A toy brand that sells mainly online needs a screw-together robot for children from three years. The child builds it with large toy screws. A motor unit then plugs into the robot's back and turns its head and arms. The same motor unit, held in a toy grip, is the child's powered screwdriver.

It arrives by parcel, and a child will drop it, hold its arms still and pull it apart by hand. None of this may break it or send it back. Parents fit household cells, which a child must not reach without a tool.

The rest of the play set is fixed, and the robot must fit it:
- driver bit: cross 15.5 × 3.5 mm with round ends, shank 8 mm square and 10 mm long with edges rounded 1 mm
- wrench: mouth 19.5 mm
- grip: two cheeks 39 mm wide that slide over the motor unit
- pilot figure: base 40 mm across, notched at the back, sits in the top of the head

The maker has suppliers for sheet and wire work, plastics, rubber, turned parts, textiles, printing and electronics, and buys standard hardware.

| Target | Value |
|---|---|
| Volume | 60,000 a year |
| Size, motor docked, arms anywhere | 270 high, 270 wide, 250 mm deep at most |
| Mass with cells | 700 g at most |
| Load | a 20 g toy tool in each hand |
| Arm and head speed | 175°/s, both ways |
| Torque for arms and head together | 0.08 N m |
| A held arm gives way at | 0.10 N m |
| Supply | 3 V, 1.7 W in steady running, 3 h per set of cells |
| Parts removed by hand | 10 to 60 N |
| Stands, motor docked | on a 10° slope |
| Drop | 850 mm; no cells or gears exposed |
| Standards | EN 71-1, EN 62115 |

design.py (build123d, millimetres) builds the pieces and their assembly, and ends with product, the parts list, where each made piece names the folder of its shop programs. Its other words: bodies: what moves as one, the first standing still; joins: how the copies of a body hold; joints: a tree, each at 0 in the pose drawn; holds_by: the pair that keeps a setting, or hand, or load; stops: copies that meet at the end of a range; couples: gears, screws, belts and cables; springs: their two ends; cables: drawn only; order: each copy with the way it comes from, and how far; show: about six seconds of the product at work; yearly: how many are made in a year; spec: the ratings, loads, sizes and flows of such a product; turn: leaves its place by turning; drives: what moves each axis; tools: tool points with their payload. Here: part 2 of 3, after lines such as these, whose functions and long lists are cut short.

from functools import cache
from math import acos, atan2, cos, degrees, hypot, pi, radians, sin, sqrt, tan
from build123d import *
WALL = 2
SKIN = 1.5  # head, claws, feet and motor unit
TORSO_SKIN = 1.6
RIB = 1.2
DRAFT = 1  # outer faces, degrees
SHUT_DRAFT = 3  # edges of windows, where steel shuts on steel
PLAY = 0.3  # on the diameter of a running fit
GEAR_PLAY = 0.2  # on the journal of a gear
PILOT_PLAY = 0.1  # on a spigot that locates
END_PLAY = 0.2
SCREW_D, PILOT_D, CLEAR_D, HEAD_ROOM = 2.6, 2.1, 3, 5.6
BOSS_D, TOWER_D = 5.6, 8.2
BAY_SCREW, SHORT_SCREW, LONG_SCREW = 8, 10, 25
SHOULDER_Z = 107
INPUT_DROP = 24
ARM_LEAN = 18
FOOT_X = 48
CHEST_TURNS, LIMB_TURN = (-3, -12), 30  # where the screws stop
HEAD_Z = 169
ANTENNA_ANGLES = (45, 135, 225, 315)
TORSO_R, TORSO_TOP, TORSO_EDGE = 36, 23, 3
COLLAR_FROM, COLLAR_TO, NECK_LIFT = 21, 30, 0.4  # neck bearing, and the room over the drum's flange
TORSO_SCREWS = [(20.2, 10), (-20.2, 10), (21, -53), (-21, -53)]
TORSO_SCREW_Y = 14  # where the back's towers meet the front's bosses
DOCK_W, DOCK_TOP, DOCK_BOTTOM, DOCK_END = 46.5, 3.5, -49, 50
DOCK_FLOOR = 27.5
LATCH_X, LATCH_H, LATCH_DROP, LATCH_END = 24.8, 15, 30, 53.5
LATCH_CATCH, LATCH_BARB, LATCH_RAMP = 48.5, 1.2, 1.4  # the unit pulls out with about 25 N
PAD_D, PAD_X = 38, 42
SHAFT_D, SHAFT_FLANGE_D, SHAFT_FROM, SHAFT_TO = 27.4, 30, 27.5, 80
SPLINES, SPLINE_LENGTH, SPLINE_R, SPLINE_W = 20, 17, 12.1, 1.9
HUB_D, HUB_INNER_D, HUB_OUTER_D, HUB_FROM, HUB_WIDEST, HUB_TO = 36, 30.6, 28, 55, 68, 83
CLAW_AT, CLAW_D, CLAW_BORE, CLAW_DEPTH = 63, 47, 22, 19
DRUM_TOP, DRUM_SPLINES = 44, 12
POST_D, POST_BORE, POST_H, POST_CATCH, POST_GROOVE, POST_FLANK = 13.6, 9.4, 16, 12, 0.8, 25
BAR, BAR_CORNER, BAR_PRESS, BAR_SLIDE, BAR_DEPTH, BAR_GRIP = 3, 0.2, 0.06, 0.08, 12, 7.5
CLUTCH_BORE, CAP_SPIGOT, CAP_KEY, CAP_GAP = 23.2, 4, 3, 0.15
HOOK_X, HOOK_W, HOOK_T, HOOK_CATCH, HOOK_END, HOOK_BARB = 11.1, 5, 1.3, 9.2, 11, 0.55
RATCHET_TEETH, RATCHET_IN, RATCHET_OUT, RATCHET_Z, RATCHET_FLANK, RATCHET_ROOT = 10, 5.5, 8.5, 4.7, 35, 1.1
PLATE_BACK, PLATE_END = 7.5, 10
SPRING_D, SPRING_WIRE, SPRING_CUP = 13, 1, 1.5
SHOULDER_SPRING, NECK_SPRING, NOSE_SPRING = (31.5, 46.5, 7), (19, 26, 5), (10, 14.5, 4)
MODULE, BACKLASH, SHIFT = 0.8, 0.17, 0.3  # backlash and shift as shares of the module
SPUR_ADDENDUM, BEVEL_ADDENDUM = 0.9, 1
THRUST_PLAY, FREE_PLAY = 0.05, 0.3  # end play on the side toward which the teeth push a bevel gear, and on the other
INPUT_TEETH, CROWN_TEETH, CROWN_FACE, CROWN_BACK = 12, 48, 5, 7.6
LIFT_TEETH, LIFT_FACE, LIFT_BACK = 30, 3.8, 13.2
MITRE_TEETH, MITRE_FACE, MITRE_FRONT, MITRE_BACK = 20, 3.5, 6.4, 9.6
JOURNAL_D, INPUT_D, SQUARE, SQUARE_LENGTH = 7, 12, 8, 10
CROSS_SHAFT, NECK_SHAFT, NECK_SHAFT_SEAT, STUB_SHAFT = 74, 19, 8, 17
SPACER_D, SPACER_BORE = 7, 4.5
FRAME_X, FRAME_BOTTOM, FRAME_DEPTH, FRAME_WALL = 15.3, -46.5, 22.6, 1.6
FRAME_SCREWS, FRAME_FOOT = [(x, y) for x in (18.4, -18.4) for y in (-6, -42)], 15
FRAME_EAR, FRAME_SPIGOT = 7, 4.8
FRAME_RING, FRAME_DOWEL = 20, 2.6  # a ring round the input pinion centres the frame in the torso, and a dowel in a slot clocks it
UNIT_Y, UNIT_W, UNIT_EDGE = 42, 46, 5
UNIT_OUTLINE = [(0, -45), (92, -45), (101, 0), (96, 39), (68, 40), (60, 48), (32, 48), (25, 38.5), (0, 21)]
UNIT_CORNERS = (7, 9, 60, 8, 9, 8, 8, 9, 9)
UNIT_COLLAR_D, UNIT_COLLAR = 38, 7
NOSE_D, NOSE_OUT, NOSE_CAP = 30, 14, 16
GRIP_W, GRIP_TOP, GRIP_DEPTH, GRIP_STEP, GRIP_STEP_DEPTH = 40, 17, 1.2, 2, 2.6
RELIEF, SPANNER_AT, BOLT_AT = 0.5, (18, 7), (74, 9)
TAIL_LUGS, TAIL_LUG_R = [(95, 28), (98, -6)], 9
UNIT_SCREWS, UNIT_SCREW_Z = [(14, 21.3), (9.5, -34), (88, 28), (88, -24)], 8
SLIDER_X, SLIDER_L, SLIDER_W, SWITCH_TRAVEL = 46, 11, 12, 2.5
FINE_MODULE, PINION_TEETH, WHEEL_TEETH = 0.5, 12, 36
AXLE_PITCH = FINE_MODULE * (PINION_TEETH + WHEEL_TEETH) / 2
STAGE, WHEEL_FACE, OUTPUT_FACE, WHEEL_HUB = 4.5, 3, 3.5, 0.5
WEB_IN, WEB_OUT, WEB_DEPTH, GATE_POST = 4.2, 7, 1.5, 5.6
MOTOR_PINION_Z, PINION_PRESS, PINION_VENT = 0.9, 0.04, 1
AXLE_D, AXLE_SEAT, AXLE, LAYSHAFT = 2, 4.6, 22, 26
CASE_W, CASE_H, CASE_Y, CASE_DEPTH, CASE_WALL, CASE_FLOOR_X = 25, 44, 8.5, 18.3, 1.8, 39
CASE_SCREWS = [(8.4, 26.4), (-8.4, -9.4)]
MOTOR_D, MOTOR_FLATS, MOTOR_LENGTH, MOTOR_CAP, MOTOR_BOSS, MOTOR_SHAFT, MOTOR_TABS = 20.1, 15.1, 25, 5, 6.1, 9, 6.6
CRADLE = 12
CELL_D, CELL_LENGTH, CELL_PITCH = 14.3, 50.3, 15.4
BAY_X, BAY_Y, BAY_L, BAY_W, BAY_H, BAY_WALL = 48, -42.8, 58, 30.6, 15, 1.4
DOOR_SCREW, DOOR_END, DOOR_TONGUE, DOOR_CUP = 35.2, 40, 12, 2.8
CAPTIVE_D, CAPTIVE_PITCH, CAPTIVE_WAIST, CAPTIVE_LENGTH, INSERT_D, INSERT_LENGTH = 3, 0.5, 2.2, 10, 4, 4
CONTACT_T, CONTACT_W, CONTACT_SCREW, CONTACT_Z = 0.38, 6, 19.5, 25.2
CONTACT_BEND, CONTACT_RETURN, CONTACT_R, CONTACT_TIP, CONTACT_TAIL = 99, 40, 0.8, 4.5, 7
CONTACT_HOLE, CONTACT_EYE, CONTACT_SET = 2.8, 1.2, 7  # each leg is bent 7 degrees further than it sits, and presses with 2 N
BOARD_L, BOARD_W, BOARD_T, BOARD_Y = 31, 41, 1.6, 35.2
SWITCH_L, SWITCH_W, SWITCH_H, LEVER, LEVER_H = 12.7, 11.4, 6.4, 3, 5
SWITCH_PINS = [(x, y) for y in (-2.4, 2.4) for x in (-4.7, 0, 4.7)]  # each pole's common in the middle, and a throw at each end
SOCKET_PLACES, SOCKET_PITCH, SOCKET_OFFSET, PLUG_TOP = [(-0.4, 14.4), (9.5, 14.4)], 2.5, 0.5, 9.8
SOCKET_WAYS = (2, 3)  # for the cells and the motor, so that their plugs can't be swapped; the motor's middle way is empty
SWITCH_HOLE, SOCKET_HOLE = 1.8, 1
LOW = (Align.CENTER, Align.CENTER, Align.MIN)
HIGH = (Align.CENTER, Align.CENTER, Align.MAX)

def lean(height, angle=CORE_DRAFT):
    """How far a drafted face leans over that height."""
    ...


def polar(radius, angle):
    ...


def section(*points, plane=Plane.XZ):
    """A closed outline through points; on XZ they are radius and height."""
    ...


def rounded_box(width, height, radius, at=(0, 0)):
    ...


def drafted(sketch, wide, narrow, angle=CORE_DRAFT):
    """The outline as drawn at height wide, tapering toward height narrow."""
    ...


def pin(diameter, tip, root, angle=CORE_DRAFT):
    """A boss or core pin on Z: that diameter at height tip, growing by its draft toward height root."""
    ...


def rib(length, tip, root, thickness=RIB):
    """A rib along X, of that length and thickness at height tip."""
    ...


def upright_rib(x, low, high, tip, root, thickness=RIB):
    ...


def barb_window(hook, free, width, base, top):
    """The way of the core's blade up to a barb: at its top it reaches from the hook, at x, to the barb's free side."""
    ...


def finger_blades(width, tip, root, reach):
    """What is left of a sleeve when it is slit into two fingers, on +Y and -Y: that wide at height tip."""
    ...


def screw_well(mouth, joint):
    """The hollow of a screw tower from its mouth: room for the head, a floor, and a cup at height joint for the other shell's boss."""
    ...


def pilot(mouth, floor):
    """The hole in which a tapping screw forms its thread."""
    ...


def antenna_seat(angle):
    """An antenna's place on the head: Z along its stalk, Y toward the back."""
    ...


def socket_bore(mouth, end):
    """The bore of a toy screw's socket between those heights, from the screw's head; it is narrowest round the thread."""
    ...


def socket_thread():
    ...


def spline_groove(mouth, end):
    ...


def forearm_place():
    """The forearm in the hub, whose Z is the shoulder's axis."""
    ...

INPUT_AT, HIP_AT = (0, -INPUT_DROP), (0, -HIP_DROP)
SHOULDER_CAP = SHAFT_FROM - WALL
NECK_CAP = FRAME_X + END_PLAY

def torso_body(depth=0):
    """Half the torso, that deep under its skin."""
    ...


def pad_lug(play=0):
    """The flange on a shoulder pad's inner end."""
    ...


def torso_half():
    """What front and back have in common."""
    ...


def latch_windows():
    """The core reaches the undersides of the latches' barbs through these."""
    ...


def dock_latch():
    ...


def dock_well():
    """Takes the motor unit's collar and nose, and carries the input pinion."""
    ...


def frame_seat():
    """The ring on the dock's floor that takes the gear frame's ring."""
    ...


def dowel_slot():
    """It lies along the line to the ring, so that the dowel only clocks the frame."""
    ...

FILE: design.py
@cache
def make_torso_back():
    height = DOCK_TOP - DOCK_BOTTOM
    with BuildPart() as dock:
        add(drafted(rounded_box(DOCK_W + 2 * TORSO_SKIN + 0.4, height + TORSO_SKIN, 4.3, (0, DOCK_BOTTOM + (height + TORSO_SKIN) / 2)), 20, DOCK_END))
        add(drafted(rounded_box(DOCK_W, 2 * height, 2.5, (0, DOCK_BOTTOM)), DOCK_END, 20), mode=Mode.SUBTRACT)
        add(drafted(rounded_box(2 * DOCK_W, LATCH_H + 6, 1, (0, -LATCH_DROP)), DOCK_END, 20), mode=Mode.SUBTRACT)
        with Locations(INPUT_AT):
            add(pin(UNIT_COLLAR_D + 2 * TORSO_SKIN, UNIT_Y, 20))
        add(torso_body(TORSO_SKIN / 2), mode=Mode.SUBTRACT)
    with BuildPart() as bosses:
        with Locations(INPUT_AT):
            add(pin(UNIT_COLLAR_D + 2 * TORSO_SKIN, DOCK_FLOOR - WALL, TORSO_R))
        with Locations(*FRAME_SCREWS):
            add(pin(BOSS_D, FRAME_FOOT, TORSO_R))
        with Locations(*TORSO_SCREWS):
            add(pin(TOWER_D + 2 * lean(TORSO_SCREW_Y + 1.5), 0, TORSO_R))
        add(torso_body(TORSO_SKIN / 3), mode=Mode.INTERSECT)
        with Locations(*TORSO_SCREWS):
            add(pin(TOWER_D, -TORSO_SCREW_Y - 1.5, 0))
    with BuildPart() as back:
        add(torso_half())
        add(dock.part)
        add(bosses.part)
        add(latch_windows(), mode=Mode.SUBTRACT)
        for turn in (0, 180):
            add(Pos(0, -LATCH_DROP) * dock_latch().rotate(Axis.Z, turn) - torso_body(TORSO_SKIN / 4))
        with Locations(INPUT_AT):
            add(dock_well(), mode=Mode.SUBTRACT)
            add(frame_seat())
        with Locations(*TORSO_SCREWS):
            add(screw_well(TORSO_R - 2, -TORSO_SCREW_Y), mode=Mode.SUBTRACT)
        with Locations(*FRAME_SCREWS[1:]):
            add(pilot(FRAME_FOOT, FRAME_FOOT + 12), mode=Mode.SUBTRACT)
        add(dowel_slot(), mode=Mode.SUBTRACT)
    return back.part


@cache
def make_shoulder_pad():
    r, bore, start = PAD_D / 2, (SHAFT_D + PLAY) / 2, SHAFT_FROM + WALL
    with BuildPart() as pad:
        extrude(Pos(0, 0, SHOULDER_CAP) * pad_lug(), WALL, dir=(0, 0, 1))
        Cylinder(TORSO_R - TORSO_SKIN - 0.15, 2 * PAD_D, rotation=(90, 0, 0), mode=Mode.INTERSECT)
        with BuildSketch(Plane.XZ) as profile:
            Polygon((0, SHOULDER_CAP), (r + lean(PAD_X - SHOULDER_CAP), SHOULDER_CAP), (r, PAD_X), (0, PAD_X), align=None)
            fillet(profile.vertices().sort_by_distance((r, PAD_X, 0))[0], 2.6)
        revolve(axis=Axis.Z)
        revolve(section((0, SHOULDER_CAP), (r - 1.5, SHOULDER_CAP), (r - 1.8, PAD_X - WALL - 0.8), (r - 2.4, PAD_X - WALL), (bore + 1.5, PAD_X - WALL), (bore + 1.3, start),
                        (bore + 0.3, start), (bore, start + 0.3), (bore - lean(PAD_X - start), PAD_X), (0, PAD_X)), Axis.Z, mode=Mode.SUBTRACT)
    return pad.part


def frame_outline(depth=0):
    return rounded_box(2 * (FRAME_X - depth), FRAME_X - FRAME_BOTTOM - 2 * depth, 3 - depth, (0, (FRAME_X + FRAME_BOTTOM) / 2))


def frame_bores(reach=FRAME_X + 1):
    """Half-round bearings of the cross shaft, the crown wheel and the neck, each with a lead-in at the rim."""
    r = (JOURNAL_D + GEAR_PLAY) / 2
    with BuildSketch() as seat:
        Circle(r)
        Polygon((r + 0.35, 0), (r - 0.45, 1.4), (0.45 - r, 1.4), (-r - 0.35, 0), align=None)
    with BuildPart() as bores:
        for height in (0, -INPUT_DROP):
            extrude(Plane.YZ.location * Pos(height, 0) * seat.sketch, reach, both=True)
        extrude(Plane.XZ.offset(-JOURNAL_D) * seat.sketch, reach - JOURNAL_D, dir=(0, 1, 0))
    return bores.part


def frame_half(ear):
    with BuildPart() as half:
        add(drafted(frame_outline(), 0, FRAME_DEPTH))
        fillet(half.faces().sort_by(Axis.Z)[-1].edges(), 2)
        for height in sorted({y for _, y in FRAME_SCREWS}):
            add(drafted(rounded_box(2 * FRAME_SCREWS[0][0] + FRAME_EAR, FRAME_EAR, 3, (0, height)), 0, ear))
        add(drafted(frame_outline(FRAME_WALL - 0.15), 0, FRAME_DEPTH - FRAME_WALL), mode=Mode.SUBTRACT)
        add(frame_bores(), mode=Mode.SUBTRACT)
    return half.part


@cache
def make_frame_front():
    with BuildPart() as front:
        add(frame_half(WALL))
        with Locations(*FRAME_SCREWS):
            add(pin(CLEAR_D - 0.1, 0, WALL), mode=Mode.SUBTRACT)
        with Locations(*FRAME_SCREWS[::3]):  # two spigots set the halves to each other
            add(pin(FRAME_SPIGOT - 0.25, -1.4, 0, 5))
            add(pin(CLEAR_D - 0.1, 0, -1.4), mode=Mode.SUBTRACT)
    return front.part


@cache
def make_frame_back():
    """Two screws shut the frame into a gearbox of its own, and two more hold it in the torso."""
    r, floor, end = FRAME_RING / 2, FRAME_DEPTH - FRAME_WALL, DOCK_FLOOR - WALL - END_PLAY
    pad = FRAME_X - 1 - CROWN_BACK - 2 * THRUST_PLAY
    with BuildPart() as back:
        add(frame_half(FRAME_FOOT))
        with Locations(*FRAME_SCREWS[1:3]):
            add(pin(CLEAR_D - 0.1, 0, FRAME_FOOT), mode=Mode.SUBTRACT)
            add(pin(FRAME_SPIGOT - 0.2, 1.7, 0, 5), mode=Mode.SUBTRACT)
        with Locations(*FRAME_SCREWS[::3]):
            add(pilot(0, FRAME_FOOT - SKIN), mode=Mode.SUBTRACT)
        with Locations((*FRAME_SCREWS[0], FRAME_FOOT)):
            Cylinder(FRAME_DOWEL / 2, 2, align=LOW)
            with Locations((0, 0, 2)):
                Cone(FRAME_DOWEL / 2, FRAME_DOWEL / 2 - 0.5, 0.8, align=LOW)
        with Locations((1 + pad / 2 - FRAME_X, -INPUT_DROP)):  # backs the crown wheel's rim right behind the mesh
            add(rib(pad, FRAME_FOOT - 1, floor + 0.5, FRAME_WALL))
        with Locations(INPUT_AT):
            add(Solid.revolve(section((r - SKIN + 0.1, FRAME_DEPTH), (r, FRAME_DEPTH), (r - 0.02, end - 0.4), (r - 0.4, end), (r - SKIN + 0.2, end)).face(), 360, Axis.Z))
            add(pin(INPUT_D + 2 * RIB, floor - 0.8, floor, DRAFT))
            add(pin(INPUT_D + GEAR_PLAY, floor - 0.8, FRAME_DEPTH), mode=Mode.SUBTRACT)
    return back.part


# ---------------------------------------------------------------- gears and clutches

PRESSURE_ANGLE = radians(20)


def flank(module, teeth, shift, addendum=SPUR_ADDENDUM):
    """Radius and half the tooth's angle, at the root and at three places up the involute."""
    pitch = module * teeth / 2
    base, root, tip = pitch * cos(PRESSURE_ANGLE), pitch + module * (shift - 1.25), pitch + module * (shift + addendum)
    involute = lambda angle: tan(angle) - angle
    at_base = (pi / 2 + 2 * shift * tan(PRESSURE_ANGLE) - BACKLASH / 2) / teeth + involute(PRESSURE_ANGLE)
    start = max(base, root + module / 5)
    rows = [(r, degrees(at_base - involute(acos(min(base / r, 1))))) for r in (start, (start + tip) / 2, tip)]
    return [(root, rows[0][1] * (1 + 0.1 * (start - root) / module)), *rows]


@cache
def spur(module, teeth, shift=0):
    """A spur gear's outline, with a tooth on +X."""
    rows, step, edges = flank(module, teeth, shift), 360 / teeth, []
    for k in range(teeth):
        up, down = ([polar(r, k * step + side * half) for r, half in rows] for side in (-1, 1))
        following = polar(rows[0][0], (k + 1) * step - rows[0][1])
        edges += [Edge.make_line(up[0], up[1]), Edge.make_three_point_arc(*up[1:]), Edge.make_line(up[3], down[3]),
                  Edge.make_three_point_arc(*down[:0:-1]), Edge.make_line(down[1], down[0]), Edge.make_line(down[0], following)]
    return Face(Wire(edges))


def bevel(teeth, mate, shift):
    """Cone angle, cone distance, and radius and height of the tips at the outer end, for a bevel gear whose apex is the origin."""
    cone, distance = atan2(teeth, mate), MODULE * hypot(teeth, mate) / 2
    addendum = MODULE * (shift + BEVEL_ADDENDUM)
    return cone, distance, distance * sin(cone) + addendum * cos(cone), distance * cos(cone) - addendum * sin(cone)


def bevel_gap(teeth, mate, shift, face):
    """The gap between two bevel teeth, on +X: the involute of the back cone, drawn toward the apex."""
    cone, distance, _, _ = bevel(teeth, mate, shift)
    virtual, line = teeth / cos(cone), Vector(sin(cone), 0, cos(cone))
    rows = flank(MODULE, virtual, shift, BEVEL_ADDENDUM)
    rows.append((rows[-1][0] + MODULE / 3, rows[-1][1] * 0.6))

    def outline(size):
        points = [[Vector(*polar(r * cos(cone), side * (180 / virtual - half) / cos(cone)), distance / cos(cone) - r * sin(cone)) for r, half in rows] for side in (1, -1)]
        a, b = ([point * (size / point.dot(line)) for point in side] for side in points)
        return Wire([Edge.make_line(b[0], a[0]), Edge.make_line(a[0], a[1]), Edge.make_three_point_arc(*a[1:4]), Edge.make_line(a[3], a[4]), Edge.make_line(a[4], b[4]),
                     Edge.make_line(b[4], b[3]), Edge.make_three_point_arc(*b[3:0:-1]), Edge.make_line(b[1], b[0])])

    return Solid.make_loft([outline(distance - face - 1.5), outline(distance + 2.5)], ruled=True)


def bar_bore(across, mouth, end, lead=0.5):
    """Takes the square bar between parallel flats; its mouth flares over the length lead."""
    way = 1 if end > mouth else -1
    with BuildPart() as bore:
        with BuildSketch(Plane.XY.offset(mouth)):
            Rectangle(across, across)
        extrude(amount=end - mouth)
        with BuildSketch(Plane.XY.offset(mouth)):
            Rectangle(across + 0.6, across + 0.6)
        with BuildSketch(Plane.XY.offset(mouth + way * lead)):
            Rectangle(across, across)
        loft()
    return bore.part


FRAME_INSIDE = FRAME_X - FRAME_WALL + 0.1
THRUST_STOP, FREE_STOP = FRAME_INSIDE - THRUST_PLAY, FRAME_INSIDE - FREE_PLAY


def gear_journal(start, stop):
    """A hub from that height: thrust face at stop, and the journal that runs in the frame."""
    r = JOURNAL_D / 2
    with BuildPart() as hub:
        revolve(section((0, start), (r + 0.9 + lean(stop - start), start), (r + 0.9, stop), (r, stop), (r, FRAME_X - 0.4), (r - 0.3, FRAME_X - 0.1), (0, FRAME_X - 0.1)), Axis.Z)
    return hub.part


@cache
def make_input_pinion():
    _, distance, tip_r, tip_z = bevel(INPUT_TEETH, CROWN_TEETH, SHIFT)
    inner, back = 1 - CROWN_FACE / distance, distance + 0.1
    collar, r = (FRAME_DEPTH + END_PLAY, DOCK_FLOOR - WALL - END_PLAY), INPUT_D / 2
    with BuildPart() as pinion:
        revolve(section((0, tip_z * inner), (tip_r * inner, tip_z * inner), (tip_r, tip_z), (tip_r, back), (0, back)), Axis.Z)
        with PolarLocations(0, INPUT_TEETH, start_angle=180 / INPUT_TEETH):
            add(bevel_gap(INPUT_TEETH, CROWN_TEETH, SHIFT, CROWN_FACE), mode=Mode.SUBTRACT)
        revolve(section((0, back), (r - 0.1, back), (r, back + 0.3), (r, collar[0]), (r + 2, collar[0]), (r + 2, collar[1]), (r, collar[1]), (r, DOCK_FLOOR - 0.1),
                        (r - 0.3, DOCK_FLOOR + END_PLAY), (0, DOCK_FLOOR + END_PLAY)), Axis.Z)
        end = UNIT_Y - NOSE_OUT + SQUARE_LENGTH
        add(drafted(rounded_box(SQUARE + 0.1, SQUARE + 0.1, 1), DOCK_FLOOR, end))
        chamfer(pinion.faces().sort_by(Axis.Z)[-1].edges(), 0.6)
        add(pin(4.6, back + 0.6, end), mode=Mode.SUBTRACT)
        add(pin(2, tip_z * inner + 4, tip_z * inner), mode=Mode.SUBTRACT)
    return pinion.part


@cache
def make_crown_wheel():
    _, distance, tip_r, tip_z = bevel(CROWN_TEETH, INPUT_TEETH, -SHIFT)
    inner, web = 1 - CROWN_FACE / distance, CROWN_BACK - 1.8
    rim = MODULE * (LIFT_TEETH / 2 - 3.5)
    with BuildPart() as wheel:
        revolve(section((0, web), (tip_r * inner - 0.8, web), (tip_r * inner, tip_z * inner), (tip_r, tip_z), (tip_r, CROWN_BACK), (0, CROWN_BACK)), Axis.Z)
        with PolarLocations(0, CROWN_TEETH):
            add(bevel_gap(CROWN_TEETH, INPUT_TEETH, -SHIFT, CROWN_FACE), mode=Mode.SUBTRACT)
        extrude(Pos(0, 0, CROWN_BACK) * Rot(0, 0, 90) * spur(MODULE, LIFT_TEETH), LIFT_BACK - CROWN_BACK)
        add(pin(2 * rim, CROWN_BACK, LIFT_BACK), mode=Mode.SUBTRACT)
        add(gear_journal(CROWN_BACK, THRUST_STOP))
        add(gear_journal(-web, FREE_STOP).rotate(Axis.X, 180))
        for end in (FRAME_X, -FRAME_X):
            add(pin(JOURNAL_D - 2.8, 0, end), mode=Mode.SUBTRACT)
    return wheel.part


@cache
def make_cross_gear():
    """It and the mitre gear slide on the cross shaft: the frame's walls and the spacer between them set their places."""
    front = LIFT_BACK - LIFT_FACE
    with BuildPart() as gear:
        extrude(Pos(0, 0, front) * Rot(0, 0, 180 / LIFT_TEETH - 90) * spur(MODULE, LIFT_TEETH), LIFT_FACE)
        add(pin(MODULE * (LIFT_TEETH - 7), front + WALL, LIFT_BACK), mode=Mode.SUBTRACT)
        add(gear_journal(front + 1, FREE_STOP))
        add(pin(SPACER_D, -MITRE_FRONT, front))
        add(pin(SPACER_BORE, front - 3, -MITRE_FRONT), mode=Mode.SUBTRACT)
        add(bar_bore(BAR + BAR_SLIDE, FRAME_X - 0.1, front - 3), mode=Mode.SUBTRACT)
    return gear.part


@cache
def mitre_blank():
    _, distance, tip_r, tip_z = bevel(MITRE_TEETH, MITRE_TEETH, 0)
    inner = 1 - MITRE_FACE / distance
    with BuildPart() as gear:
        revolve(section((0, MITRE_FRONT), (tip_r * inner - 1.3, MITRE_FRONT), (tip_r * inner, tip_z * inner), (tip_r, tip_z), (tip_r, MITRE_BACK), (0, MITRE_BACK)), Axis.Z)
        with PolarLocations(0, MITRE_TEETH, start_angle=180 / MITRE_TEETH):
            add(bevel_gap(MITRE_TEETH, MITRE_TEETH, 0, MITRE_FACE), mode=Mode.SUBTRACT)
        add(gear_journal(MITRE_BACK, THRUST_STOP))
    return gear.part


@cache
def make_mitre_gear():
    with BuildPart() as gear:
        add(mitre_blank())
        add(bar_bore(BAR + BAR_SLIDE, MITRE_FRONT, FRAME_X), mode=Mode.SUBTRACT)
    return gear.part


@cache
def make_neck_gear():
    """The neck shaft is pressed down to the floor of its bore, which has a vent."""
    with BuildPart() as gear:
        add(mitre_blank())
        add(bar_bore(BAR - BAR_PRESS, FRAME_X - 0.1, NECK_SHAFT_SEAT), mode=Mode.SUBTRACT)
        add(pin(PINION_VENT + 0.5, MITRE_FRONT, NECK_SHAFT_SEAT), mode=Mode.SUBTRACT)
    return gear.part


def square_bar(length):
    """Its ends are tumbled; each bore has its lead-in on the side from which the bar comes."""
    with BuildPart() as bar:
        with BuildSketch():
            RectangleRounded(BAR, BAR, BAR_CORNER)
        extrude(amount=length)
    return bar.part


def make_cross_shaft():
    return square_bar(CROSS_SHAFT)


def make_neck_shaft():
    return square_bar(NECK_SHAFT)


def make_stub_shaft():
    return square_bar(STUB_SHAFT)


def ratchet(way):
    """A ring of V teeth about the height RATCHET_Z, pointing up (1) or down (-1); the two mesh as drawn."""
    def vee(r):
        half = r * tan(pi / RATCHET_TEETH)
        rise = half * tan(radians(RATCHET_FLANK)) / 2
        return Wire.make_polygon([(r, 0, RATCHET_Z - way * rise), (r, half, RATCHET_Z + way * rise), (r, -half, RATCHET_Z + way * rise)])

    back = RATCHET_Z - way * RATCHET_ROOT
    with BuildPart() as ring:
        revolve(section((RATCHET_IN, back), (RATCHET_OUT, back), (RATCHET_OUT, RATCHET_Z + way / 2), (RATCHET_IN, RATCHET_Z + way / 2)), Axis.Z)
        with PolarLocations(0, RATCHET_TEETH, start_angle=0 if way > 0 else 180 / RATCHET_TEETH):
            add(Solid.make_loft([vee(RATCHET_IN - 0.5), vee(RATCHET_OUT + 0.5)], ruled=True), mode=Mode.SUBTRACT)
    return ring.part


def hook_windows():
    """The cavity reaches the undersides of the cap's barbs through these."""
    window = barb_window(HOOK_X, CLUTCH_BORE / 2 + HOOK_BARB + 0.05, HOOK_W, 0, HOOK_CATCH)
    return [window.rotate(Axis.Z, turn) for turn in (0, 180)]


def cap_keys(play=0):
    """On +Y and -Y; they clock the cap in its drum, and carry the torque."""
    return [drafted(rounded_box(CAP_KEY + 2 * play, 2.4 + 2 * play, 0.3, (0, side * (CLUTCH_BORE / 2 - 0.1))), WALL - CAP_GAP, CAP_SPIGOT - 0.4 + 2 * play, 5) for side in (1, -1)]


@cache
def make_clutch_cap():
    r, bore, rim, barb = (CLUTCH_BORE - PILOT_PLAY) / 2, (JOURNAL_D + PLAY) / 2, WALL - CAP_GAP, CLUTCH_BORE / 2 + HOOK_BARB
    root = HOOK_X - lean(HOOK_CATCH - rim)
    with BuildPart() as hooks:
        extrude(section((root - HOOK_T - 0.4, rim), (root, rim), (HOOK_X, HOOK_CATCH), (barb, HOOK_CATCH), (barb, HOOK_CATCH + 0.4), (HOOK_X, HOOK_END),
                        (HOOK_X - HOOK_T + 0.1, HOOK_END), (root - HOOK_T, WALL + 0.4)), HOOK_W, both=True)
        mirror(about=Plane.YZ)
        add(finger_blades(HOOK_W - 2 * lean(HOOK_END - HOOK_CATCH, SHUT_DRAFT), HOOK_END, rim, CLUTCH_BORE).rotate(Axis.Z, 90), mode=Mode.INTERSECT)
        Cylinder(barb, 2 * HOOK_END, mode=Mode.INTERSECT)
    with BuildPart() as cap:
        revolve(section((bore, 0), (SHAFT_FLANGE_D / 2, 0), (SHAFT_FLANGE_D / 2, rim), (r, rim), (r - 0.02, CAP_SPIGOT - 0.5), (r - 0.5, CAP_SPIGOT),
                        (r - 1.4, CAP_SPIGOT), (r - 1.5, rim), (RATCHET_OUT, rim), (RATCHET_OUT - 0.2, WALL), (bore + 0.3, WALL), (bore, WALL - 0.3)), Axis.Z)
        for side in (1, -1):  # the spigot leaves the hooks free
            add(drafted(rounded_box(5, HOOK_W + 3.6, 0.3, (side * HOOK_X, 0)), CAP_SPIGOT, rim), mode=Mode.SUBTRACT)
        add(cap_keys())
        add(hook_windows(), mode=Mode.SUBTRACT)
        add(hooks.part)
    return cap.part


@cache
def make_clutch_hub():
    """Its socket is blind, so that the shaft can't walk."""
    r, back, top = JOURNAL_D / 2, RATCHET_Z - RATCHET_ROOT, BAR_DEPTH + RIB
    with BuildPart() as hub:
        revolve(section((0, PLAY), (r - 0.3, PLAY), (r, 2 * PLAY), (r, WALL), (RATCHET_OUT, WALL), (RATCHET_OUT, back), (r, back), (r - lean(top - back), top - 0.5),
                        (r - 0.6, top), (0, top)), Axis.Z)
        add(ratchet(1))
        add(bar_bore(BAR + BAR_SLIDE, PLAY, BAR_DEPTH, BAR_DEPTH - BAR_GRIP - PLAY), mode=Mode.SUBTRACT)
        add(pin(2, BAR_DEPTH, top), mode=Mode.SUBTRACT)
    return hub.part


@cache
def make_clutch_plate():
    r, bore, spigot, front = CLUTCH_BORE / 2 - 1.5 * PLAY, (JOURNAL_D + PLAY) / 2, SPRING_D / 2 - SPRING_WIRE - 0.2, RATCHET_Z + RATCHET_ROOT
    with BuildPart() as plate:
        revolve(section((bore + 0.3, front), (r - 0.3, front), (r, front + 0.3), (r, PLATE_BACK), (spigot, PLATE_BACK), (spigot - 0.1, PLATE_END - 0.4), (spigot - 0.5, PLATE_END),
                        (bore + 0.05, PLATE_END), (bore, front + 0.3)), Axis.Z)
        add(ratchet(-1))
        for side in (1, -1):  # flared notches for the cap's hooks, with room behind for them to spring in
            add(drafted(rounded_box(5, HOOK_W + 1.1, 0.5, (side * (HOOK_X - HOOK_T + 1.6), 0)), front, PLATE_BACK, 8), mode=Mode.SUBTRACT)
    return plate.part


def coil(length):
    with BuildPart() as spring:
        Cylinder(SPRING_D / 2, length, align=LOW)
        Cylinder(SPRING_D / 2 - SPRING_WIRE, length, align=LOW, mode=Mode.SUBTRACT)
    return spring.part


def make_shoulder_spring():
    return coil(SHOULDER_SPRING[0])


def make_neck_spring():
    return coil(NECK_SPRING[0])


def make_nose_spring():
    return coil(NOSE_SPRING[0])


def drum_windows(cap):
    """On +X and -X, for the barbs of the cap that starts at that height."""
    height = HOOK_END - HOOK_CATCH + 0.3
    window = Plane.YZ * drafted(rounded_box(HOOK_W + 0.7, height + 0.06, 0.3, (0, cap + HOOK_CATCH + height / 2)), SHAFT_FLANGE_D / 2, HOOK_X - 0.1)
    return [window.rotate(Axis.Z, turn) for turn in (0, 180)]


def clutch_room(cap, roof, seat):
    """The hollow of a drum whose cap starts at height cap: notches and windows for the cap, and a cup for the spring at height seat."""
    mouth, r, cup = cap + WALL, CLUTCH_BORE / 2, SPRING_D / 2 + 0.15
    with BuildPart() as room:
        revolve(section((0, mouth), (r + 0.4, mouth), (r, mouth + 0.6), (r - lean(roof - mouth), roof), (cup + RIB + lean(roof - seat + SPRING_CUP), roof), (cup + RIB, seat - SPRING_CUP),
                        (cup + 0.4, seat - SPRING_CUP), (cup, seat - 0.7), (cup, seat), (0, seat)), Axis.Z)
        with Locations((0, 0, cap)):
            add(cap_keys(PILOT_PLAY))
        add(drum_windows(cap))
    return room.part


def splined_drum(start, flange, end, splines):
    r = SHAFT_D / 2
    top = r - lean(end - start)
    with BuildPart() as drum:
        revolve(section((0, start), (SHAFT_FLANGE_D / 2, start), (SHAFT_FLANGE_D / 2 - lean(flange - start, DRAFT), flange), (r, flange), (top, end - 0.8), (top - 0.8, end), (0, end)), Axis.Z)
        with PolarLocations(0, SPLINES):
            add(spline_groove(end, end - splines), mode=Mode.SUBTRACT)
    return drum.part


SHOULDER_SEAT = SHOULDER_CAP + PLATE_BACK + SHOULDER_SPRING[0]  # the spring stands on the end of the screw's socket
NECK_SEAT = NECK_CAP + PLATE_BACK + NECK_SPRING[0]
ARM_SEAT = Pos(0, 0, HUB_TO) * Rot(0, 0, LIMB_TURN)


@cache
def make_shoulder_shaft():
    with BuildPart() as shaft:
        add(splined_drum(SHAFT_FROM, SHAFT_FROM + WALL - END_PLAY, SHAFT_TO, SPLINE_LENGTH))
        add(clutch_room(SHOULDER_CAP, SHAFT_TO - WALL, SHOULDER_SEAT), mode=Mode.SUBTRACT)
        with Locations(ARM_SEAT):
            add(socket_bore(SHAFT_TO - HUB_TO, SHOULDER_SEAT - HUB_TO), mode=Mode.SUBTRACT)
            add(socket_thread())
    return shaft.part


@cache
def make_neck_drum():
    r, floor, catch, top = POST_D / 2, POST_D / 2 - POST_GROOVE, DRUM_TOP + POST_CATCH, DRUM_TOP + POST_H
    flank = POST_GROOVE / tan(radians(POST_FLANK))
    with BuildPart() as drum:
        add(splined_drum(NECK_CAP + WALL, COLLAR_FROM - NECK_LIFT, DRUM_TOP, DRUM_SPLINES))
        revolve(section((0, DRUM_TOP), (r + 0.7, DRUM_TOP), (r, DRUM_TOP + 0.7), (r, catch - 2.8), (floor, catch - 0.9), (floor, catch), (r, catch + flank),
                        (r, catch + flank + 0.4), (r - 1.1, top - 0.4), (r - 1.8, top), (0, top)), Axis.Z)
        add(clutch_room(NECK_CAP, NECK_SEAT, NECK_SEAT), mode=Mode.SUBTRACT)
        add(pin(POST_BORE - 0.3, top - WALL, NECK_SEAT), mode=Mode.SUBTRACT)
    return drum.part


# ---------------------------------------------------------------- motor unit
# Shells lie with their open side on XY: X runs back from the front face, Y is up from the nose's axis.

UNIT_HALF = UNIT_W / 2
UNIT_TOP, UNIT_BOTTOM = max(y for _, y in UNIT_OUTLINE), UNIT_OUTLINE[0][1]
MOTOR_Y = 2 * AXLE_PITCH
MOTOR_END = CASE_FLOOR_X + CASE_WALL + MOTOR_LENGTH
BAY_END = BAY_L / 2 + BAY_WALL
DOOR_T = BAY_Y - UNIT_BOTTOM - 0.35


@cache
def unit_body(depth=0):
    """Half the motor unit, that deep under its skin."""
    with BuildSketch() as side:
        Polygon(*UNIT_OUTLINE, align=None)
        for corner, radius in zip(UNIT_OUTLINE, UNIT_CORNERS):
            fillet(side.vertices().sort_by_distance((*corner, 0))[0], radius)
        if depth:
            offset(amount=-depth)
    with BuildPart() as body:
        add(drafted(side.sketch, 0, UNIT_HALF - depth, DRAFT))
        fillet(body.faces().sort_by(Axis.Z)[-1].edges(), UNIT_EDGE - depth)
    return body.part


def name_plate(depth=0):
    """The arched panel that takes the label."""
    with BuildSketch() as plate:
        with BuildLine():
            low = ThreePointArc((22, 16), (SLIDER_X, 21), (80, 17))
            high = ThreePointArc((18, 27), (SLIDER_X, 34), (83, 31))
            Line(low @ 0, high @ 0)
            Line(low @ 1, high @ 1)
        make_face()
        with Locations((SLIDER_X, 32)):
            Circle(10)
        if depth:
            offset(amount=-depth, kind=Kind.INTERSECTION)
    return plate.sketch


def grip_recess(depth=0):
    """The screwdriver's grip slides into this, and catches on the step at its top."""
    with BuildSketch() as recess:
        with Locations((SLIDER_X, GRIP_TOP - GRIP_W / 2)):
            Circle(GRIP_W / 2 + depth)
            Rectangle(GRIP_W + 2 * depth, -UNIT_BOTTOM, align=(Align.CENTER, Align.MAX))
    with BuildPart() as room:
        add(drafted(recess.sketch, UNIT_HALF + 1, UNIT_HALF - GRIP_STEP_DEPTH - depth, 5))
        add(drafted(rounded_box(2 * GRIP_W, -2 * UNIT_BOTTOM, 1, (SLIDER_X, GRIP_STEP - depth + UNIT_BOTTOM)), UNIT_HALF - 6, UNIT_HALF - GRIP_DEPTH - depth, 5), mode=Mode.SUBTRACT)
    return room.part


def reliefs():
    """A spanner before the grip's recess, and a bolt behind it."""
    with BuildSketch(Plane.XY.offset(UNIT_HALF)) as shapes:
        with Locations(SPANNER_AT):
            Circle(5)
            with Locations((0, -11)):
                SlotOverall(17, 4, rotation=90)
            with Locations((0, 1)):
                RegularPolygon(2.9, 6, rotation=90, mode=Mode.SUBTRACT)
                Rectangle(3.6, 5, align=(Align.CENTER, Align.MIN), mode=Mode.SUBTRACT)
        with Locations(BOLT_AT):
            Polygon((-5.5, -1.5), (-3, -3.2), (3, -3.2), (5.5, -1.5), (5.5, 1.7), (3, 3.4), (-3, 3.4), (-5.5, 1.7), align=None)
            with Locations((0, -9)):
                Rectangle(4.4, 12)
                with GridLocations(0, 3.2, 1, 4):
                    SlotOverall(7, 1.8)
    return shapes.sketch


def unit_openings(reach=20):
    """Half the nose's bearing, the slider's window, whose ends take the thumb's force, and the opening for the door."""
    r = (NOSE_D + PLAY) / 2 + 0.05
    with BuildPart() as openings:
        revolve(section((-UNIT_COLLAR - reach, 0), (-UNIT_COLLAR - reach, r), (WALL - UNIT_COLLAR, r), (WALL - UNIT_COLLAR + 0.2, r + 1.7), (-0.2, r + 1.7), (0, r),
                        (WALL + 1, r), (WALL + 1, 0), plane=Plane.XY), Axis.X)
        add(drafted(rounded_box(SLIDER_L + 2 * SWITCH_TRAVEL + 0.45, reach, 1, (SLIDER_X, UNIT_TOP + reach / 2 - 4)), 0, SLIDER_W / 2 + 0.3, SHUT_DRAFT))
        add(drafted(rounded_box(BAY_END + DOOR_END + 0.7, reach, 1, (BAY_X + (DOOR_END - BAY_END) / 2, UNIT_BOTTOM - reach / 2 + 4.5)), 0, BAY_W / 2, SHUT_DRAFT))
    return openings.part


def unit_ribs():
    """They hold the gear case by its flanges, the motor by its end cap, the tray and the board."""
    wall, case_top, case_bottom = UNIT_HALF - SKIN / 2, CASE_Y + CASE_H / 2 + END_PLAY, CASE_Y - CASE_H / 2 - END_PLAY
    with BuildPart() as ribs:
        for x in (CASE_FLOOR_X - CASE_DEPTH + WALL + 1, CASE_FLOOR_X - 1):
            add(upright_rib(x, BAY_Y + BAY_H + BAY_WALL + END_PLAY, BOARD_Y - 2.5, CASE_W / 2 + 0.15, wall))
            add(upright_rib(x, case_top, BOARD_Y - 2 if x > SLIDER_X - BOARD_L / 2 else BOARD_Y + 2, 7, wall - 1))
            add(upright_rib(x, case_bottom - 3, case_bottom, 7, wall - 1))
            add(upright_rib(x, BAY_Y + 6, BAY_Y + BAY_H + 3, BAY_W / 2 + BAY_WALL + 0.4, wall - 0.5))
        add(upright_rib(BAY_X + 12, BAY_Y + BAY_H + BAY_WALL + END_PLAY, BAY_Y + BAY_H + 7, 12, wall))
        for side in (1, -1):
            add(upright_rib(BAY_X + side * (BAY_END + 1), BAY_Y + 3, BAY_Y + BAY_H, 11, wall))
            with Locations((MOTOR_END + 3.3, MOTOR_Y + side * 4.5)):
                add(rib(6, 4.5, wall))
        with Locations((SLIDER_X, BOARD_Y + BOARD_T / 2)):
            add(rib(BOARD_L + 3, BOARD_W / 2 - 2.6, wall, BOARD_T + 2.6))
            add(drafted(rounded_box(BOARD_L + 0.4, BOARD_T + 0.3, 0.2), BOARD_W / 2 - 3, BOARD_W / 2 + 0.2), mode=Mode.SUBTRACT)
        add(unit_body(SKIN / 3), mode=Mode.INTERSECT)
    return ribs.part


def tail_lug():
    with BuildPart() as lug:
        add(drafted(rounded_box(3 * TAIL_LUG_R, 3, 1), 0, TAIL_LUG_R + 1, 2))
        Cylinder(TAIL_LUG_R, 4, rotation=(90, 0, 0), mode=Mode.INTERSECT)
    return lug.part


@cache
def unit_half():
    r = UNIT_COLLAR_D / 2
    with BuildPart() as shell:
        revolve(section((-UNIT_COLLAR - 0.3, 0), (-UNIT_COLLAR, r - 1), (1 - UNIT_COLLAR, r), (UNIT_EDGE, r), (UNIT_EDGE, 0), plane=Plane.XY), Axis.X, 180)
        add(unit_body())
        with Locations(*TAIL_LUGS):
            add(tail_lug())
        add(unit_body(SKIN) - grip_recess(SKIN), mode=Mode.SUBTRACT)
        extrude(name_plate().moved(Pos(0, 0, UNIT_HALF)), 1, dir=(0, 0, 1))
        extrude(name_plate(1.4).moved(Pos(0, 0, UNIT_HALF + 0.4)), 1, dir=(0, 0, 1), mode=Mode.SUBTRACT)
        extrude(reliefs(), RELIEF, dir=(0, 0, 1))
        with Locations((LATCH_CATCH - UNIT_Y + 2.3, INPUT_DROP - LATCH_DROP, UNIT_HALF)):  # the dock's latch catches here
            with Locations((0, 0, -SKIN)):
                Box(7, LATCH_H + 4, 2)
            Box(4.6, LATCH_H + 2, 2 * LATCH_BARB + 0.4, mode=Mode.SUBTRACT)
        add(unit_openings(), mode=Mode.SUBTRACT)
        add(unit_ribs())
        add(grip_recess(), mode=Mode.SUBTRACT)
    return shell.part


@cache
def make_unit_left():
    with BuildPart() as shell:
        add(unit_half())
        with Locations(*UNIT_SCREWS):
            add(pin(BOSS_D, UNIT_SCREW_Z, UNIT_HALF - SKIN / 2))
            add(pilot(UNIT_SCREW_Z, UNIT_HALF - SKIN), mode=Mode.SUBTRACT)
    return shell.part

@cache
def make_unit_right():
    with BuildPart() as towers:
        with Locations(*UNIT_SCREWS):
            add(pin(TOWER_D + 2 * lean(UNIT_SCREW_Z + 1.5), 0, UNIT_HALF))
        add(unit_body(SKIN / 2), mode=Mode.INTERSECT)
        with Locations(*UNIT_SCREWS):
            add(pin(TOWER_D, -UNIT_SCREW_Z - 1.5, 0))
    with BuildPart() as shell:
        add(unit_half())
        add(towers.part)
        with Locations(*UNIT_SCREWS):
            add(screw_well(UNIT_HALF + 1, -UNIT_SCREW_Z), mode=Mode.SUBTRACT)
        mirror(about=Plane.YZ, mode=Mode.REPLACE)
    return shell.part


NOSE_END, NOSE_SEAT = NOSE_CAP + NOSE_OUT, PLATE_BACK + NOSE_SPRING[0]
NOSE_FLANGE = NOSE_CAP - WALL - 0.5


@cache
def make_nose():
    r, tail = NOSE_D / 2, SHAFT_D / 2
    with BuildPart() as nose:
        revolve(section((0, WALL), (tail, WALL), (tail + lean(NOSE_FLANGE), NOSE_FLANGE - 1.8), (r + 1.6, NOSE_FLANGE - 1.8), (r + 1.6, NOSE_FLANGE), (r, NOSE_FLANGE),
                        (r - lean(NOSE_END - NOSE_FLANGE), NOSE_END - 1), (r - 1.2, NOSE_END), (0, NOSE_END)), Axis.Z)
        add(clutch_room(0, NOSE_END - WALL, NOSE_SEAT), mode=Mode.SUBTRACT)
        add(drafted(rounded_box(SQUARE + 0.45, SQUARE + 0.45, 0.8), NOSE_END, NOSE_END - SQUARE_LENGTH - 0.6), mode=Mode.SUBTRACT)
        add(drafted(rounded_box(SQUARE + 1.6, SQUARE + 1.6, 1.6), NOSE_END, NOSE_END - 0.7, 45), mode=Mode.SUBTRACT)
    return nose.part


@cache
def make_slider():
    """Z is up from the underside of its flange."""
    flange, guide, top = 1.4, 2.7, 6.7
    with BuildPart() as slider:
        add(drafted(rounded_box(SLIDER_L + 4 * SWITCH_TRAVEL + 1, SLIDER_W + 3, 1.5), 0, flange))
        add(drafted(rounded_box(SLIDER_L, SLIDER_W + 2.6, 1.5), flange, guide))
        add(drafted(rounded_box(SLIDER_L - 0.03, SLIDER_W, 1.5), guide, top, DRAFT))
        with Locations((0, 0, top)):  # ridges for the thumb
            with GridLocations(3.2, 0, 3, 1):
                Cylinder(0.7, SLIDER_W - 3, rotation=(90, 0, 0))
        add(drafted(rounded_box(LEVER + 0.25, SLIDER_W - 3, 0.3), 0, top - SKIN), mode=Mode.SUBTRACT)
        with GridLocations(7, 0, 2, 1):
            add(drafted(rounded_box(1.4, SLIDER_W - 3, 0.3), 0, top - SKIN), mode=Mode.SUBTRACT)
    return slider.part


def case_outline(grow=0):
    return rounded_box(CASE_W + 2 * grow, CASE_H + 2 * grow, 3.5 + grow, (0, CASE_Y))


def motor_outline(grow=0):
    with BuildSketch() as outline:
        Circle(MOTOR_D / 2 + grow)
        Rectangle(2 * MOTOR_D, MOTOR_FLATS + 2 * grow, mode=Mode.INTERSECT)
    return outline.sketch


@cache
def make_gear_case():
    with BuildPart() as case:
        add(drafted(case_outline(), 0, CASE_DEPTH))
        add(drafted(case_outline(0.2 - CASE_WALL), CASE_DEPTH, 0), mode=Mode.SUBTRACT)
        add(drafted(rounded_box(CASE_W + 2 * CASE_WALL, CASE_H + 5, 4, (0, CASE_Y + 0.9)), 0, -CASE_WALL))
        with Locations((0, MOTOR_Y)):
            add(drafted(motor_outline(1.7), -CASE_WALL, -CASE_WALL - CRADLE))
            add(drafted(motor_outline(0.17), -CASE_WALL - CRADLE, -CASE_WALL), mode=Mode.SUBTRACT)
            Cylinder(MOTOR_BOSS / 2 + 0.05, 2 * CASE_WALL + 1, mode=Mode.SUBTRACT)
        add(pin(4.6, STAGE, 0))
        with Locations((0, AXLE_PITCH)):  # room for the first wheel's gate post
            add(pin(2 * WEB_OUT, -WHEEL_HUB, 0, 30) - pin(2 * WEB_IN - 2, 0, -WHEEL_HUB, 30), mode=Mode.SUBTRACT)
        with Locations((0, 0), (0, AXLE_PITCH)):
            add(pin(BOSS_D + 0.8, -AXLE_SEAT - 1.2, -CASE_WALL))
            with Locations((0, 0, -AXLE_SEAT)):
                Cylinder(AXLE_D / 2 - 0.015, AXLE, align=LOW, mode=Mode.SUBTRACT)
        with Locations(*CASE_SCREWS):
            add(pin(BOSS_D - 0.2, CASE_DEPTH, 0))
            add(pilot(CASE_DEPTH, 0), mode=Mode.SUBTRACT)
    return case.part


COVER_TOP, COVER_HUB = CASE_DEPTH + CASE_WALL, CASE_FLOOR_X - NOSE_CAP - END_PLAY


@cache
def make_gear_cover():
    with BuildPart() as cover:
        add(drafted(case_outline(1.4), CASE_DEPTH - WALL, COVER_TOP))
        add(drafted(case_outline(-0.05), CASE_DEPTH - WALL, CASE_DEPTH), mode=Mode.SUBTRACT)
        add(pin(JOURNAL_D + 3.4, COVER_HUB, COVER_TOP))
        add(pin(JOURNAL_D + 0.2, CASE_DEPTH, COVER_HUB), mode=Mode.SUBTRACT)
        with Locations((0, AXLE_PITCH)):
            add(pin(BOSS_D - 0.8, COVER_TOP + 2.5, COVER_TOP))
            add(pin(AXLE_D + 0.06, LAYSHAFT - AXLE_SEAT + 0.2, CASE_DEPTH), mode=Mode.SUBTRACT)
        with Locations(*CASE_SCREWS):
            add(pin(CLEAR_D, CASE_DEPTH, COVER_TOP), mode=Mode.SUBTRACT)
    return cover.part


def fine_pinion():
    return spur(FINE_MODULE, PINION_TEETH, SHIFT)


def fine_wheel(face):
    """A wheel on its thrust hub, thinned to a web; a post on the web takes the gate, clear of all that runs."""
    floor = WHEEL_HUB + WEB_DEPTH
    with BuildPart() as wheel:
        Cylinder(2.3, WHEEL_HUB, align=LOW)
        extrude(Pos(0, 0, WHEEL_HUB) * spur(FINE_MODULE, WHEEL_TEETH, -SHIFT), face)
        revolve(section((WEB_IN, WHEEL_HUB), (WEB_OUT, WHEEL_HUB), (WEB_OUT - 0.1, floor), (WEB_IN + 0.1, floor)), Axis.Z, mode=Mode.SUBTRACT)
        with Locations((GATE_POST, 0)):
            add(rib(WEB_OUT - WEB_IN, WHEEL_HUB, floor, 1.6))
            add(pin(1.5, 0, WHEEL_HUB))
    return wheel.part


@cache
def make_motor_pinion():
    """It is pressed on until the motor's shaft meets the floor of its bore."""
    bore, floor = (AXLE_D - PINION_PRESS) / 2, MOTOR_SHAFT - CASE_WALL - MOTOR_PINION_Z
    with BuildPart() as pinion:
        extrude(fine_pinion(), STAGE)
        add(pin(2 * AXLE_D + 0.4, floor + 1, STAGE))
        revolve(section((0, 0), (bore + 0.3, 0), (bore, 0.3), (bore, floor), (PINION_VENT / 2, floor), (PINION_VENT / 2, floor + 1), (0, floor + 1)), Axis.Z, mode=Mode.SUBTRACT)
    return pinion.part


@cache
def make_cluster_gear():
    with BuildPart() as gear:
        add(fine_wheel(WHEEL_FACE))
        extrude(Pos(0, 0, WHEEL_HUB + WHEEL_FACE) * fine_pinion(), 2 * STAGE - WHEEL_FACE - WHEEL_HUB - 0.15)
        Cylinder(AXLE_D / 2 + 0.06, 4 * STAGE, mode=Mode.SUBTRACT)
    return gear.part


OUTPUT_FROM, OUTPUT_SEAT = 3 * STAGE + 0.15, CASE_DEPTH - 0.7


@cache
def make_output_gear():
    r, back = JOURNAL_D / 2, OUTPUT_FROM + WHEEL_HUB + OUTPUT_FACE
    with BuildPart() as gear:
        add(Pos(0, 0, OUTPUT_FROM) * fine_wheel(OUTPUT_FACE))
        revolve(section((0, back), (r + 1, back), (r + 1, CASE_DEPTH - 0.15), (r, CASE_DEPTH - 0.15),
                        (r - 0.05, COVER_HUB - 0.3), (r - 0.35, COVER_HUB), (0, COVER_HUB)), Axis.Z)
        add(bar_bore(BAR - BAR_PRESS, COVER_HUB, OUTPUT_SEAT), mode=Mode.SUBTRACT)
        Cylinder(AXLE_D / 2 + 0.06, 2 * COVER_HUB, mode=Mode.SUBTRACT)
    return gear.part


CONTACT_PLACES = [(-CONTACT_SCREW, 0), (CONTACT_SCREW, CELL_PITCH / 2), (CONTACT_SCREW, -CELL_PITCH / 2)]
INSERT_TOP = DOOR_CUP - WALL + CAPTIVE_LENGTH


def contact_windows():
    return [(x * (BAY_L / 2 - 2.7), y * CELL_PITCH / 2) for x in (1, -1) for y in (1, -1)]


@cache
def make_battery_tray():
    top = BAY_H + BAY_WALL
    with BuildPart() as tray:
        add(drafted(rounded_box(2 * BAY_END, BAY_W + 2 * BAY_WALL, 3), 0, top))
        add(drafted(rounded_box(4, 5, 0.5, (BAY_END + 1, 0)), DOOR_CUP, INSERT_TOP - 1))
        with Locations((DOOR_SCREW, 0)):  # the door's screw draws its insert onto a shoulder
            add(pin(2 * INSERT_D, INSERT_TOP, DOOR_CUP))
            add(pin(CAPTIVE_D + PLAY, INSERT_TOP - INSERT_LENGTH, DOOR_CUP), mode=Mode.SUBTRACT)
            with Locations((0, 0, INSERT_TOP)):
                Cylinder(INSERT_D / 2, INSERT_LENGTH, align=HIGH, mode=Mode.SUBTRACT)
        add(drafted(rounded_box(BAY_L, BAY_W, 1.4), 0, BAY_H), mode=Mode.SUBTRACT)
        add(rib(CELL_LENGTH - 6, BAY_H - 5, BAY_H + 0.5))
        with Locations(*CONTACT_PLACES):  # the screws are live: their holes are blind, and the roof lies between their points and the cells
            add(pin(BOSS_D, CONTACT_Z, top))
            add(pilot(CONTACT_Z, top), mode=Mode.SUBTRACT)
        with Locations(*contact_windows()):
            add(drafted(rounded_box(4.6, CONTACT_W + 0.6, 0.3), top, BAY_H), mode=Mode.SUBTRACT)
        with Locations((-BAY_END, 0)):  # notch for the door's tongue
            add(drafted(rounded_box(6, DOOR_TONGUE + 0.6, 0.3), 0, 2.2), mode=Mode.SUBTRACT)
    return tray.part


@cache
def make_battery_door():
    half, slant = BAY_W / 2 - 0.25, lean(BAY_W / 2, SHUT_DRAFT)
    with BuildSketch() as outline:
        Polygon((DOOR_END, 0), (DOOR_END - slant, half), (slant - BAY_END, half), (-BAY_END, 0), (slant - BAY_END, -half), (DOOR_END - slant, -half), align=None)
        fillet(outline.vertices().filter_by(lambda corner: abs(corner.Y) > 1), 0.8)
    with BuildPart() as door:
        add(drafted(outline.sketch, 0, -DOOR_T))
        extrude(section((-BAY_END - 2.6, 0), (-BAY_L / 2 + 2, 0), (-BAY_L / 2 + 0.5, 1.5), (-BAY_END - 1.4, 1.5), (-BAY_END - 2.6, 0.9)), DOOR_TONGUE / 2, both=True)
        with Locations((DOOR_SCREW, 0)):
            add(pin(TOWER_D, DOOR_CUP, 0))
            add(pin(2 * CAPTIVE_D, DOOR_CUP - WALL, -DOOR_T), mode=Mode.SUBTRACT)
            Cylinder(CAPTIVE_D / 2, DOOR_CUP, align=LOW, mode=Mode.SUBTRACT)  # tapped: the screw is wound through once, and then stays in the door
    return door.part


def contact_lengths():
    """From the screw to the first bend, and the leg between the bends, for a crest that meets the middle of the cell's end."""
    s, c, outer = sin(radians(CONTACT_BEND)), cos(radians(CONTACT_BEND)), CONTACT_R + CONTACT_T
    leg = (CONTACT_Z - BAY_H / 2 - CONTACT_R + (CONTACT_R + outer) * c) / s
    return CELL_LENGTH / 2 - CONTACT_SCREW + outer - (CONTACT_R + outer) * s - leg * c, leg


def contact_leg(start):
    """A sprung leg, from that place on the base; the base's underside is XY and its screw the origin."""
    base, leg = contact_lengths()
    middle = CONTACT_R + CONTACT_T / 2
    with BuildPart() as strip:
        with BuildSketch(Plane.XZ):
            with BuildLine():
                flat = Line((start, CONTACT_T / 2), (base, CONTACT_T / 2))
                knee = JernArc(flat @ 1, flat % 1, middle, -CONTACT_BEND)
                down = Line(knee @ 1, knee @ 1 + knee % 1 * leg)
                crest = JernArc(down @ 1, down % 1, middle, CONTACT_RETURN)
                Line(crest @ 1, crest @ 1 + crest % 1 * CONTACT_TIP)
            trace(line_width=CONTACT_T)
        extrude(amount=CONTACT_W / 2, both=True)
    return strip.part


@cache
def make_cell_contact():
    with BuildPart() as contact:
        add(contact_leg(-CONTACT_TAIL))
        Cylinder(CONTACT_HOLE / 2, 2, mode=Mode.SUBTRACT)
        with Locations((WALL - CONTACT_TAIL, 0)):  # eye for the lead
            Cylinder(CONTACT_EYE / 2, 2, mode=Mode.SUBTRACT)
    return contact.part


@cache
def make_bridge_contact():
    with BuildPart() as contact:
        Box(CONTACT_W, CELL_PITCH + CONTACT_W, CONTACT_T, align=LOW)
        with GridLocations(0, CELL_PITCH, 1, 2):
            add(contact_leg(0))
        Cylinder(CONTACT_HOLE / 2, 2, mode=Mode.SUBTRACT)
    return contact.part


def pin_span(ways):
    return (ways - 1) * SOCKET_PITCH


def socket_pins(socket):
    (x, y), ways = SOCKET_PLACES[socket], SOCKET_WAYS[socket]
    return [(x - pin_span(ways) / 2 + k * SOCKET_PITCH, y) for k in range(ways)]


def make_switch_board():
    with BuildPart() as board:
        extrude(rounded_box(BOARD_L, BOARD_W, 1), BOARD_T)
        for diameter, places in ((SWITCH_HOLE, SWITCH_PINS), (SOCKET_HOLE, socket_pins(0) + socket_pins(1))):
            with Locations(*places):
                Cylinder(diameter / 2, 4 * BOARD_T, mode=Mode.SUBTRACT)
    return board.part


# ---------------------------------------------------------------- bought parts


def tapping_screw(length):
    r = SCREW_D / 2
    with BuildPart() as screw:
        revolve(section((0, -length), (0.25, -length), (r, 2.1 - length), (r, 0), (2.45, 0), (2.45, 1.25), (1.65, 2.15), (0, 2.15)), Axis.Z)
        with Locations((0, 0, 2.15)):
            Box(2.6, 0.6, 2.2, mode=Mode.SUBTRACT)
            Box(0.6, 2.6, 2.2, mode=Mode.SUBTRACT)
    return screw.part


def make_tapping_screw():
    return tapping_screw(SHORT_SCREW)


def make_frame_screw():
    return tapping_screw(LONG_SCREW)


def make_contact_screw():
    return tapping_screw(BAY_SCREW)


def make_door_screw():
    r, waist, neck = CAPTIVE_D / 2, CAPTIVE_WAIST / 2, INSERT_LENGTH - CAPTIVE_LENGTH
    with BuildPart() as screw:
        revolve(section((0, -CAPTIVE_LENGTH), (r - 0.35, -CAPTIVE_LENGTH), (r, 0.35 - CAPTIVE_LENGTH), (r, neck), (waist, neck + 0.3), (waist, 0), (2.8, 0), (2.8, 1.1), (1.6, 2.4), (0, 2.4)), Axis.Z)
        with Locations((0, 0, 2.4)):
            Box(3, 0.7, 3, mode=Mode.SUBTRACT)
            Box(0.7, 3, 3, mode=Mode.SUBTRACT)
    return screw.part


def make_door_insert():
    with BuildPart() as insert:
        Cylinder(INSERT_D / 2, INSERT_LENGTH, align=HIGH)
        Cylinder(CAPTIVE_D / 2, INSERT_LENGTH, align=HIGH, mode=Mode.SUBTRACT)
    return insert.part


def dowel(length):
    with BuildPart() as axle:
        Cylinder(AXLE_D / 2, length, align=LOW)
        chamfer(axle.edges().filter_by(GeomType.CIRCLE), 0.2)
    return axle.part


def make_gear_axle():
    return dowel(AXLE)


def make_layshaft():
    return dowel(LAYSHAFT)


def make_motor():
    """A 130 can motor; its front lies on XY."""
    with BuildPart() as motor:
        extrude(motor_outline(), MOTOR_LENGTH - MOTOR_CAP, dir=(0, 0, -1))
        fillet(motor.faces().sort_by(Axis.Z)[-1].edges(), 0.9)
        extrude(motor_outline(-0.5), MOTOR_LENGTH, dir=(0, 0, -1))
        Cylinder(MOTOR_BOSS / 2, 1.6, align=LOW)
        Cylinder(AXLE_D / 2 + 0.02, 5.2, mode=Mode.SUBTRACT)
        with Locations((0, 0, -MOTOR_LENGTH)):
            Cylinder(MOTOR_BOSS / 2, 1.5, align=HIGH)
            with GridLocations(2 * MOTOR_TABS, 0, 2, 1):
                Box(0.4, 2, 3, align=HIGH)
    return motor.part


def make_motor_shaft():
    with BuildPart() as shaft:
        with Locations((0, 0, MOTOR_SHAFT)):
            Cylinder(AXLE_D / 2, MOTOR_SHAFT + 2.5, align=HIGH)
        chamfer(shaft.edges().group_by(Axis.Z)[-1], 0.2)
    return shaft.part


def make_cell():
    with BuildPart() as cell:
        Cylinder(CELL_D / 2, CELL_LENGTH - 1.2, align=LOW)
        chamfer(cell.edges().filter_by(GeomType.CIRCLE), 0.4)
        Cylinder(2.55, CELL_LENGTH, align=LOW)
    return cell.part


def make_switch_body():
    with BuildPart() as body:
        Box(SWITCH_L, SWITCH_W, SWITCH_H, align=LOW)
        with Locations((0, 0, SWITCH_H)):
            Box(LEVER + 2 * SWITCH_TRAVEL, LEVER + 0.2, 4, mode=Mode.SUBTRACT)
        with Locations(*SWITCH_PINS):
            Box(0.8, 1.25, 2.8, align=HIGH)
    return body.part


def make_switch_lever():
    with BuildPart() as lever:
        with Locations((0, 0, SWITCH_H - 1.95)):
            Box(LEVER, LEVER, LEVER_H + 1.95, align=LOW)
    return lever.part


def xh_header(ways):
    """JST XH, with the slot for its plug's key."""
    with BuildPart() as socket:
        with Locations((0, -SOCKET_OFFSET)):
            Box(pin_span(ways) + 4.9, 5.75, 7, align=LOW)
            with Locations((0, 0, 2)):
                Box(pin_span(ways) + 3.3, 4.2, 6, align=LOW, mode=Mode.SUBTRACT)
                with Locations((0, 2.5, 0)):
                    Box(1.5, 1, 6, align=LOW, mode=Mode.SUBTRACT)
        with GridLocations(SOCKET_PITCH, 0, ways, 1):
            Box(0.64, 0.64, 3.4, align=HIGH)
    return socket.part


def xh_plug(ways):
    with BuildPart() as plug:
        with Locations((0, -SOCKET_OFFSET, 2)):
            Box(pin_span(ways) + 3.34, 4.24, PLUG_TOP - 2, align=LOW)
            with Locations((0, 2.3, 0)):
                Box(1.3, 0.8, 5, align=LOW)
        with Locations((0, -SOCKET_OFFSET, PLUG_TOP)):
            Box(pin_span(ways) + 4.8, 5.7, 1, align=HIGH)
    return plug.part


def make_board_socket():
    return xh_header(SOCKET_WAYS[0])


def make_wide_board_socket():
    return xh_header(SOCKET_WAYS[1])


def make_lead_plug():
    return xh_plug(SOCKET_WAYS[0])


def make_wide_lead_plug():
    return xh_plug(SOCKET_WAYS[1])


# ---------------------------------------------------------------- places

APEX = Pos(0, 0, SHOULDER_Z)
FRONT, BACK = APEX * Plane.XZ.location, APEX * Plane((0, 0, 0), (-1, 0, 0), (0, 1, 0)).location
LEFT, RIGHT = APEX * Plane.YZ.location, APEX * Plane((0, 0, 0), (0, -1, 0), (-1, 0, 0)).location
SHOULDERS = (LEFT, RIGHT)
SHAFTS = (LEFT, RIGHT * Rot(0, 0, -3 * 360 / RATCHET_TEETH))
HUBS = (LEFT * Rot(0, 0, 90 + ARM_LEAN), RIGHT * Rot(0, 0, 90 - ARM_LEAN))
FOREARMS = [hub * forearm_place() for hub in HUBS]
CLAWS = [arm * Pos(0, 0, CLAW_AT) * Rot(0, 0, turn) * Rot(90, 0, 0) for arm, turn in zip(FOREARMS, (180, 0))]
HIPS = [side * Pos(HIP_AT) for side in SHOULDERS]
LEGS = [side * Pos(0, -SHOULDER_Z, FOOT_X) for side in SHOULDERS]
NECK = APEX * Rot(0, 0, 180 / MITRE_TEETH)
HEAD = Pos(0, 0, HEAD_Z)
ANTENNAE = [HEAD * antenna_seat(angle) for angle in ANTENNA_ANGLES]
UNIT = Pos(0, UNIT_Y, -INPUT_DROP) * LEFT
UNIT_MIRRORED = Pos(0, UNIT_Y, -INPUT_DROP) * RIGHT
CASE = Pos(0, UNIT_Y + CASE_FLOOR_X, -INPUT_DROP) * FRONT
NOSE = CASE * Pos(0, 0, CASE_FLOOR_X - NOSE_CAP)
MOTOR = CASE * Pos(0, MOTOR_Y, -CASE_WALL)
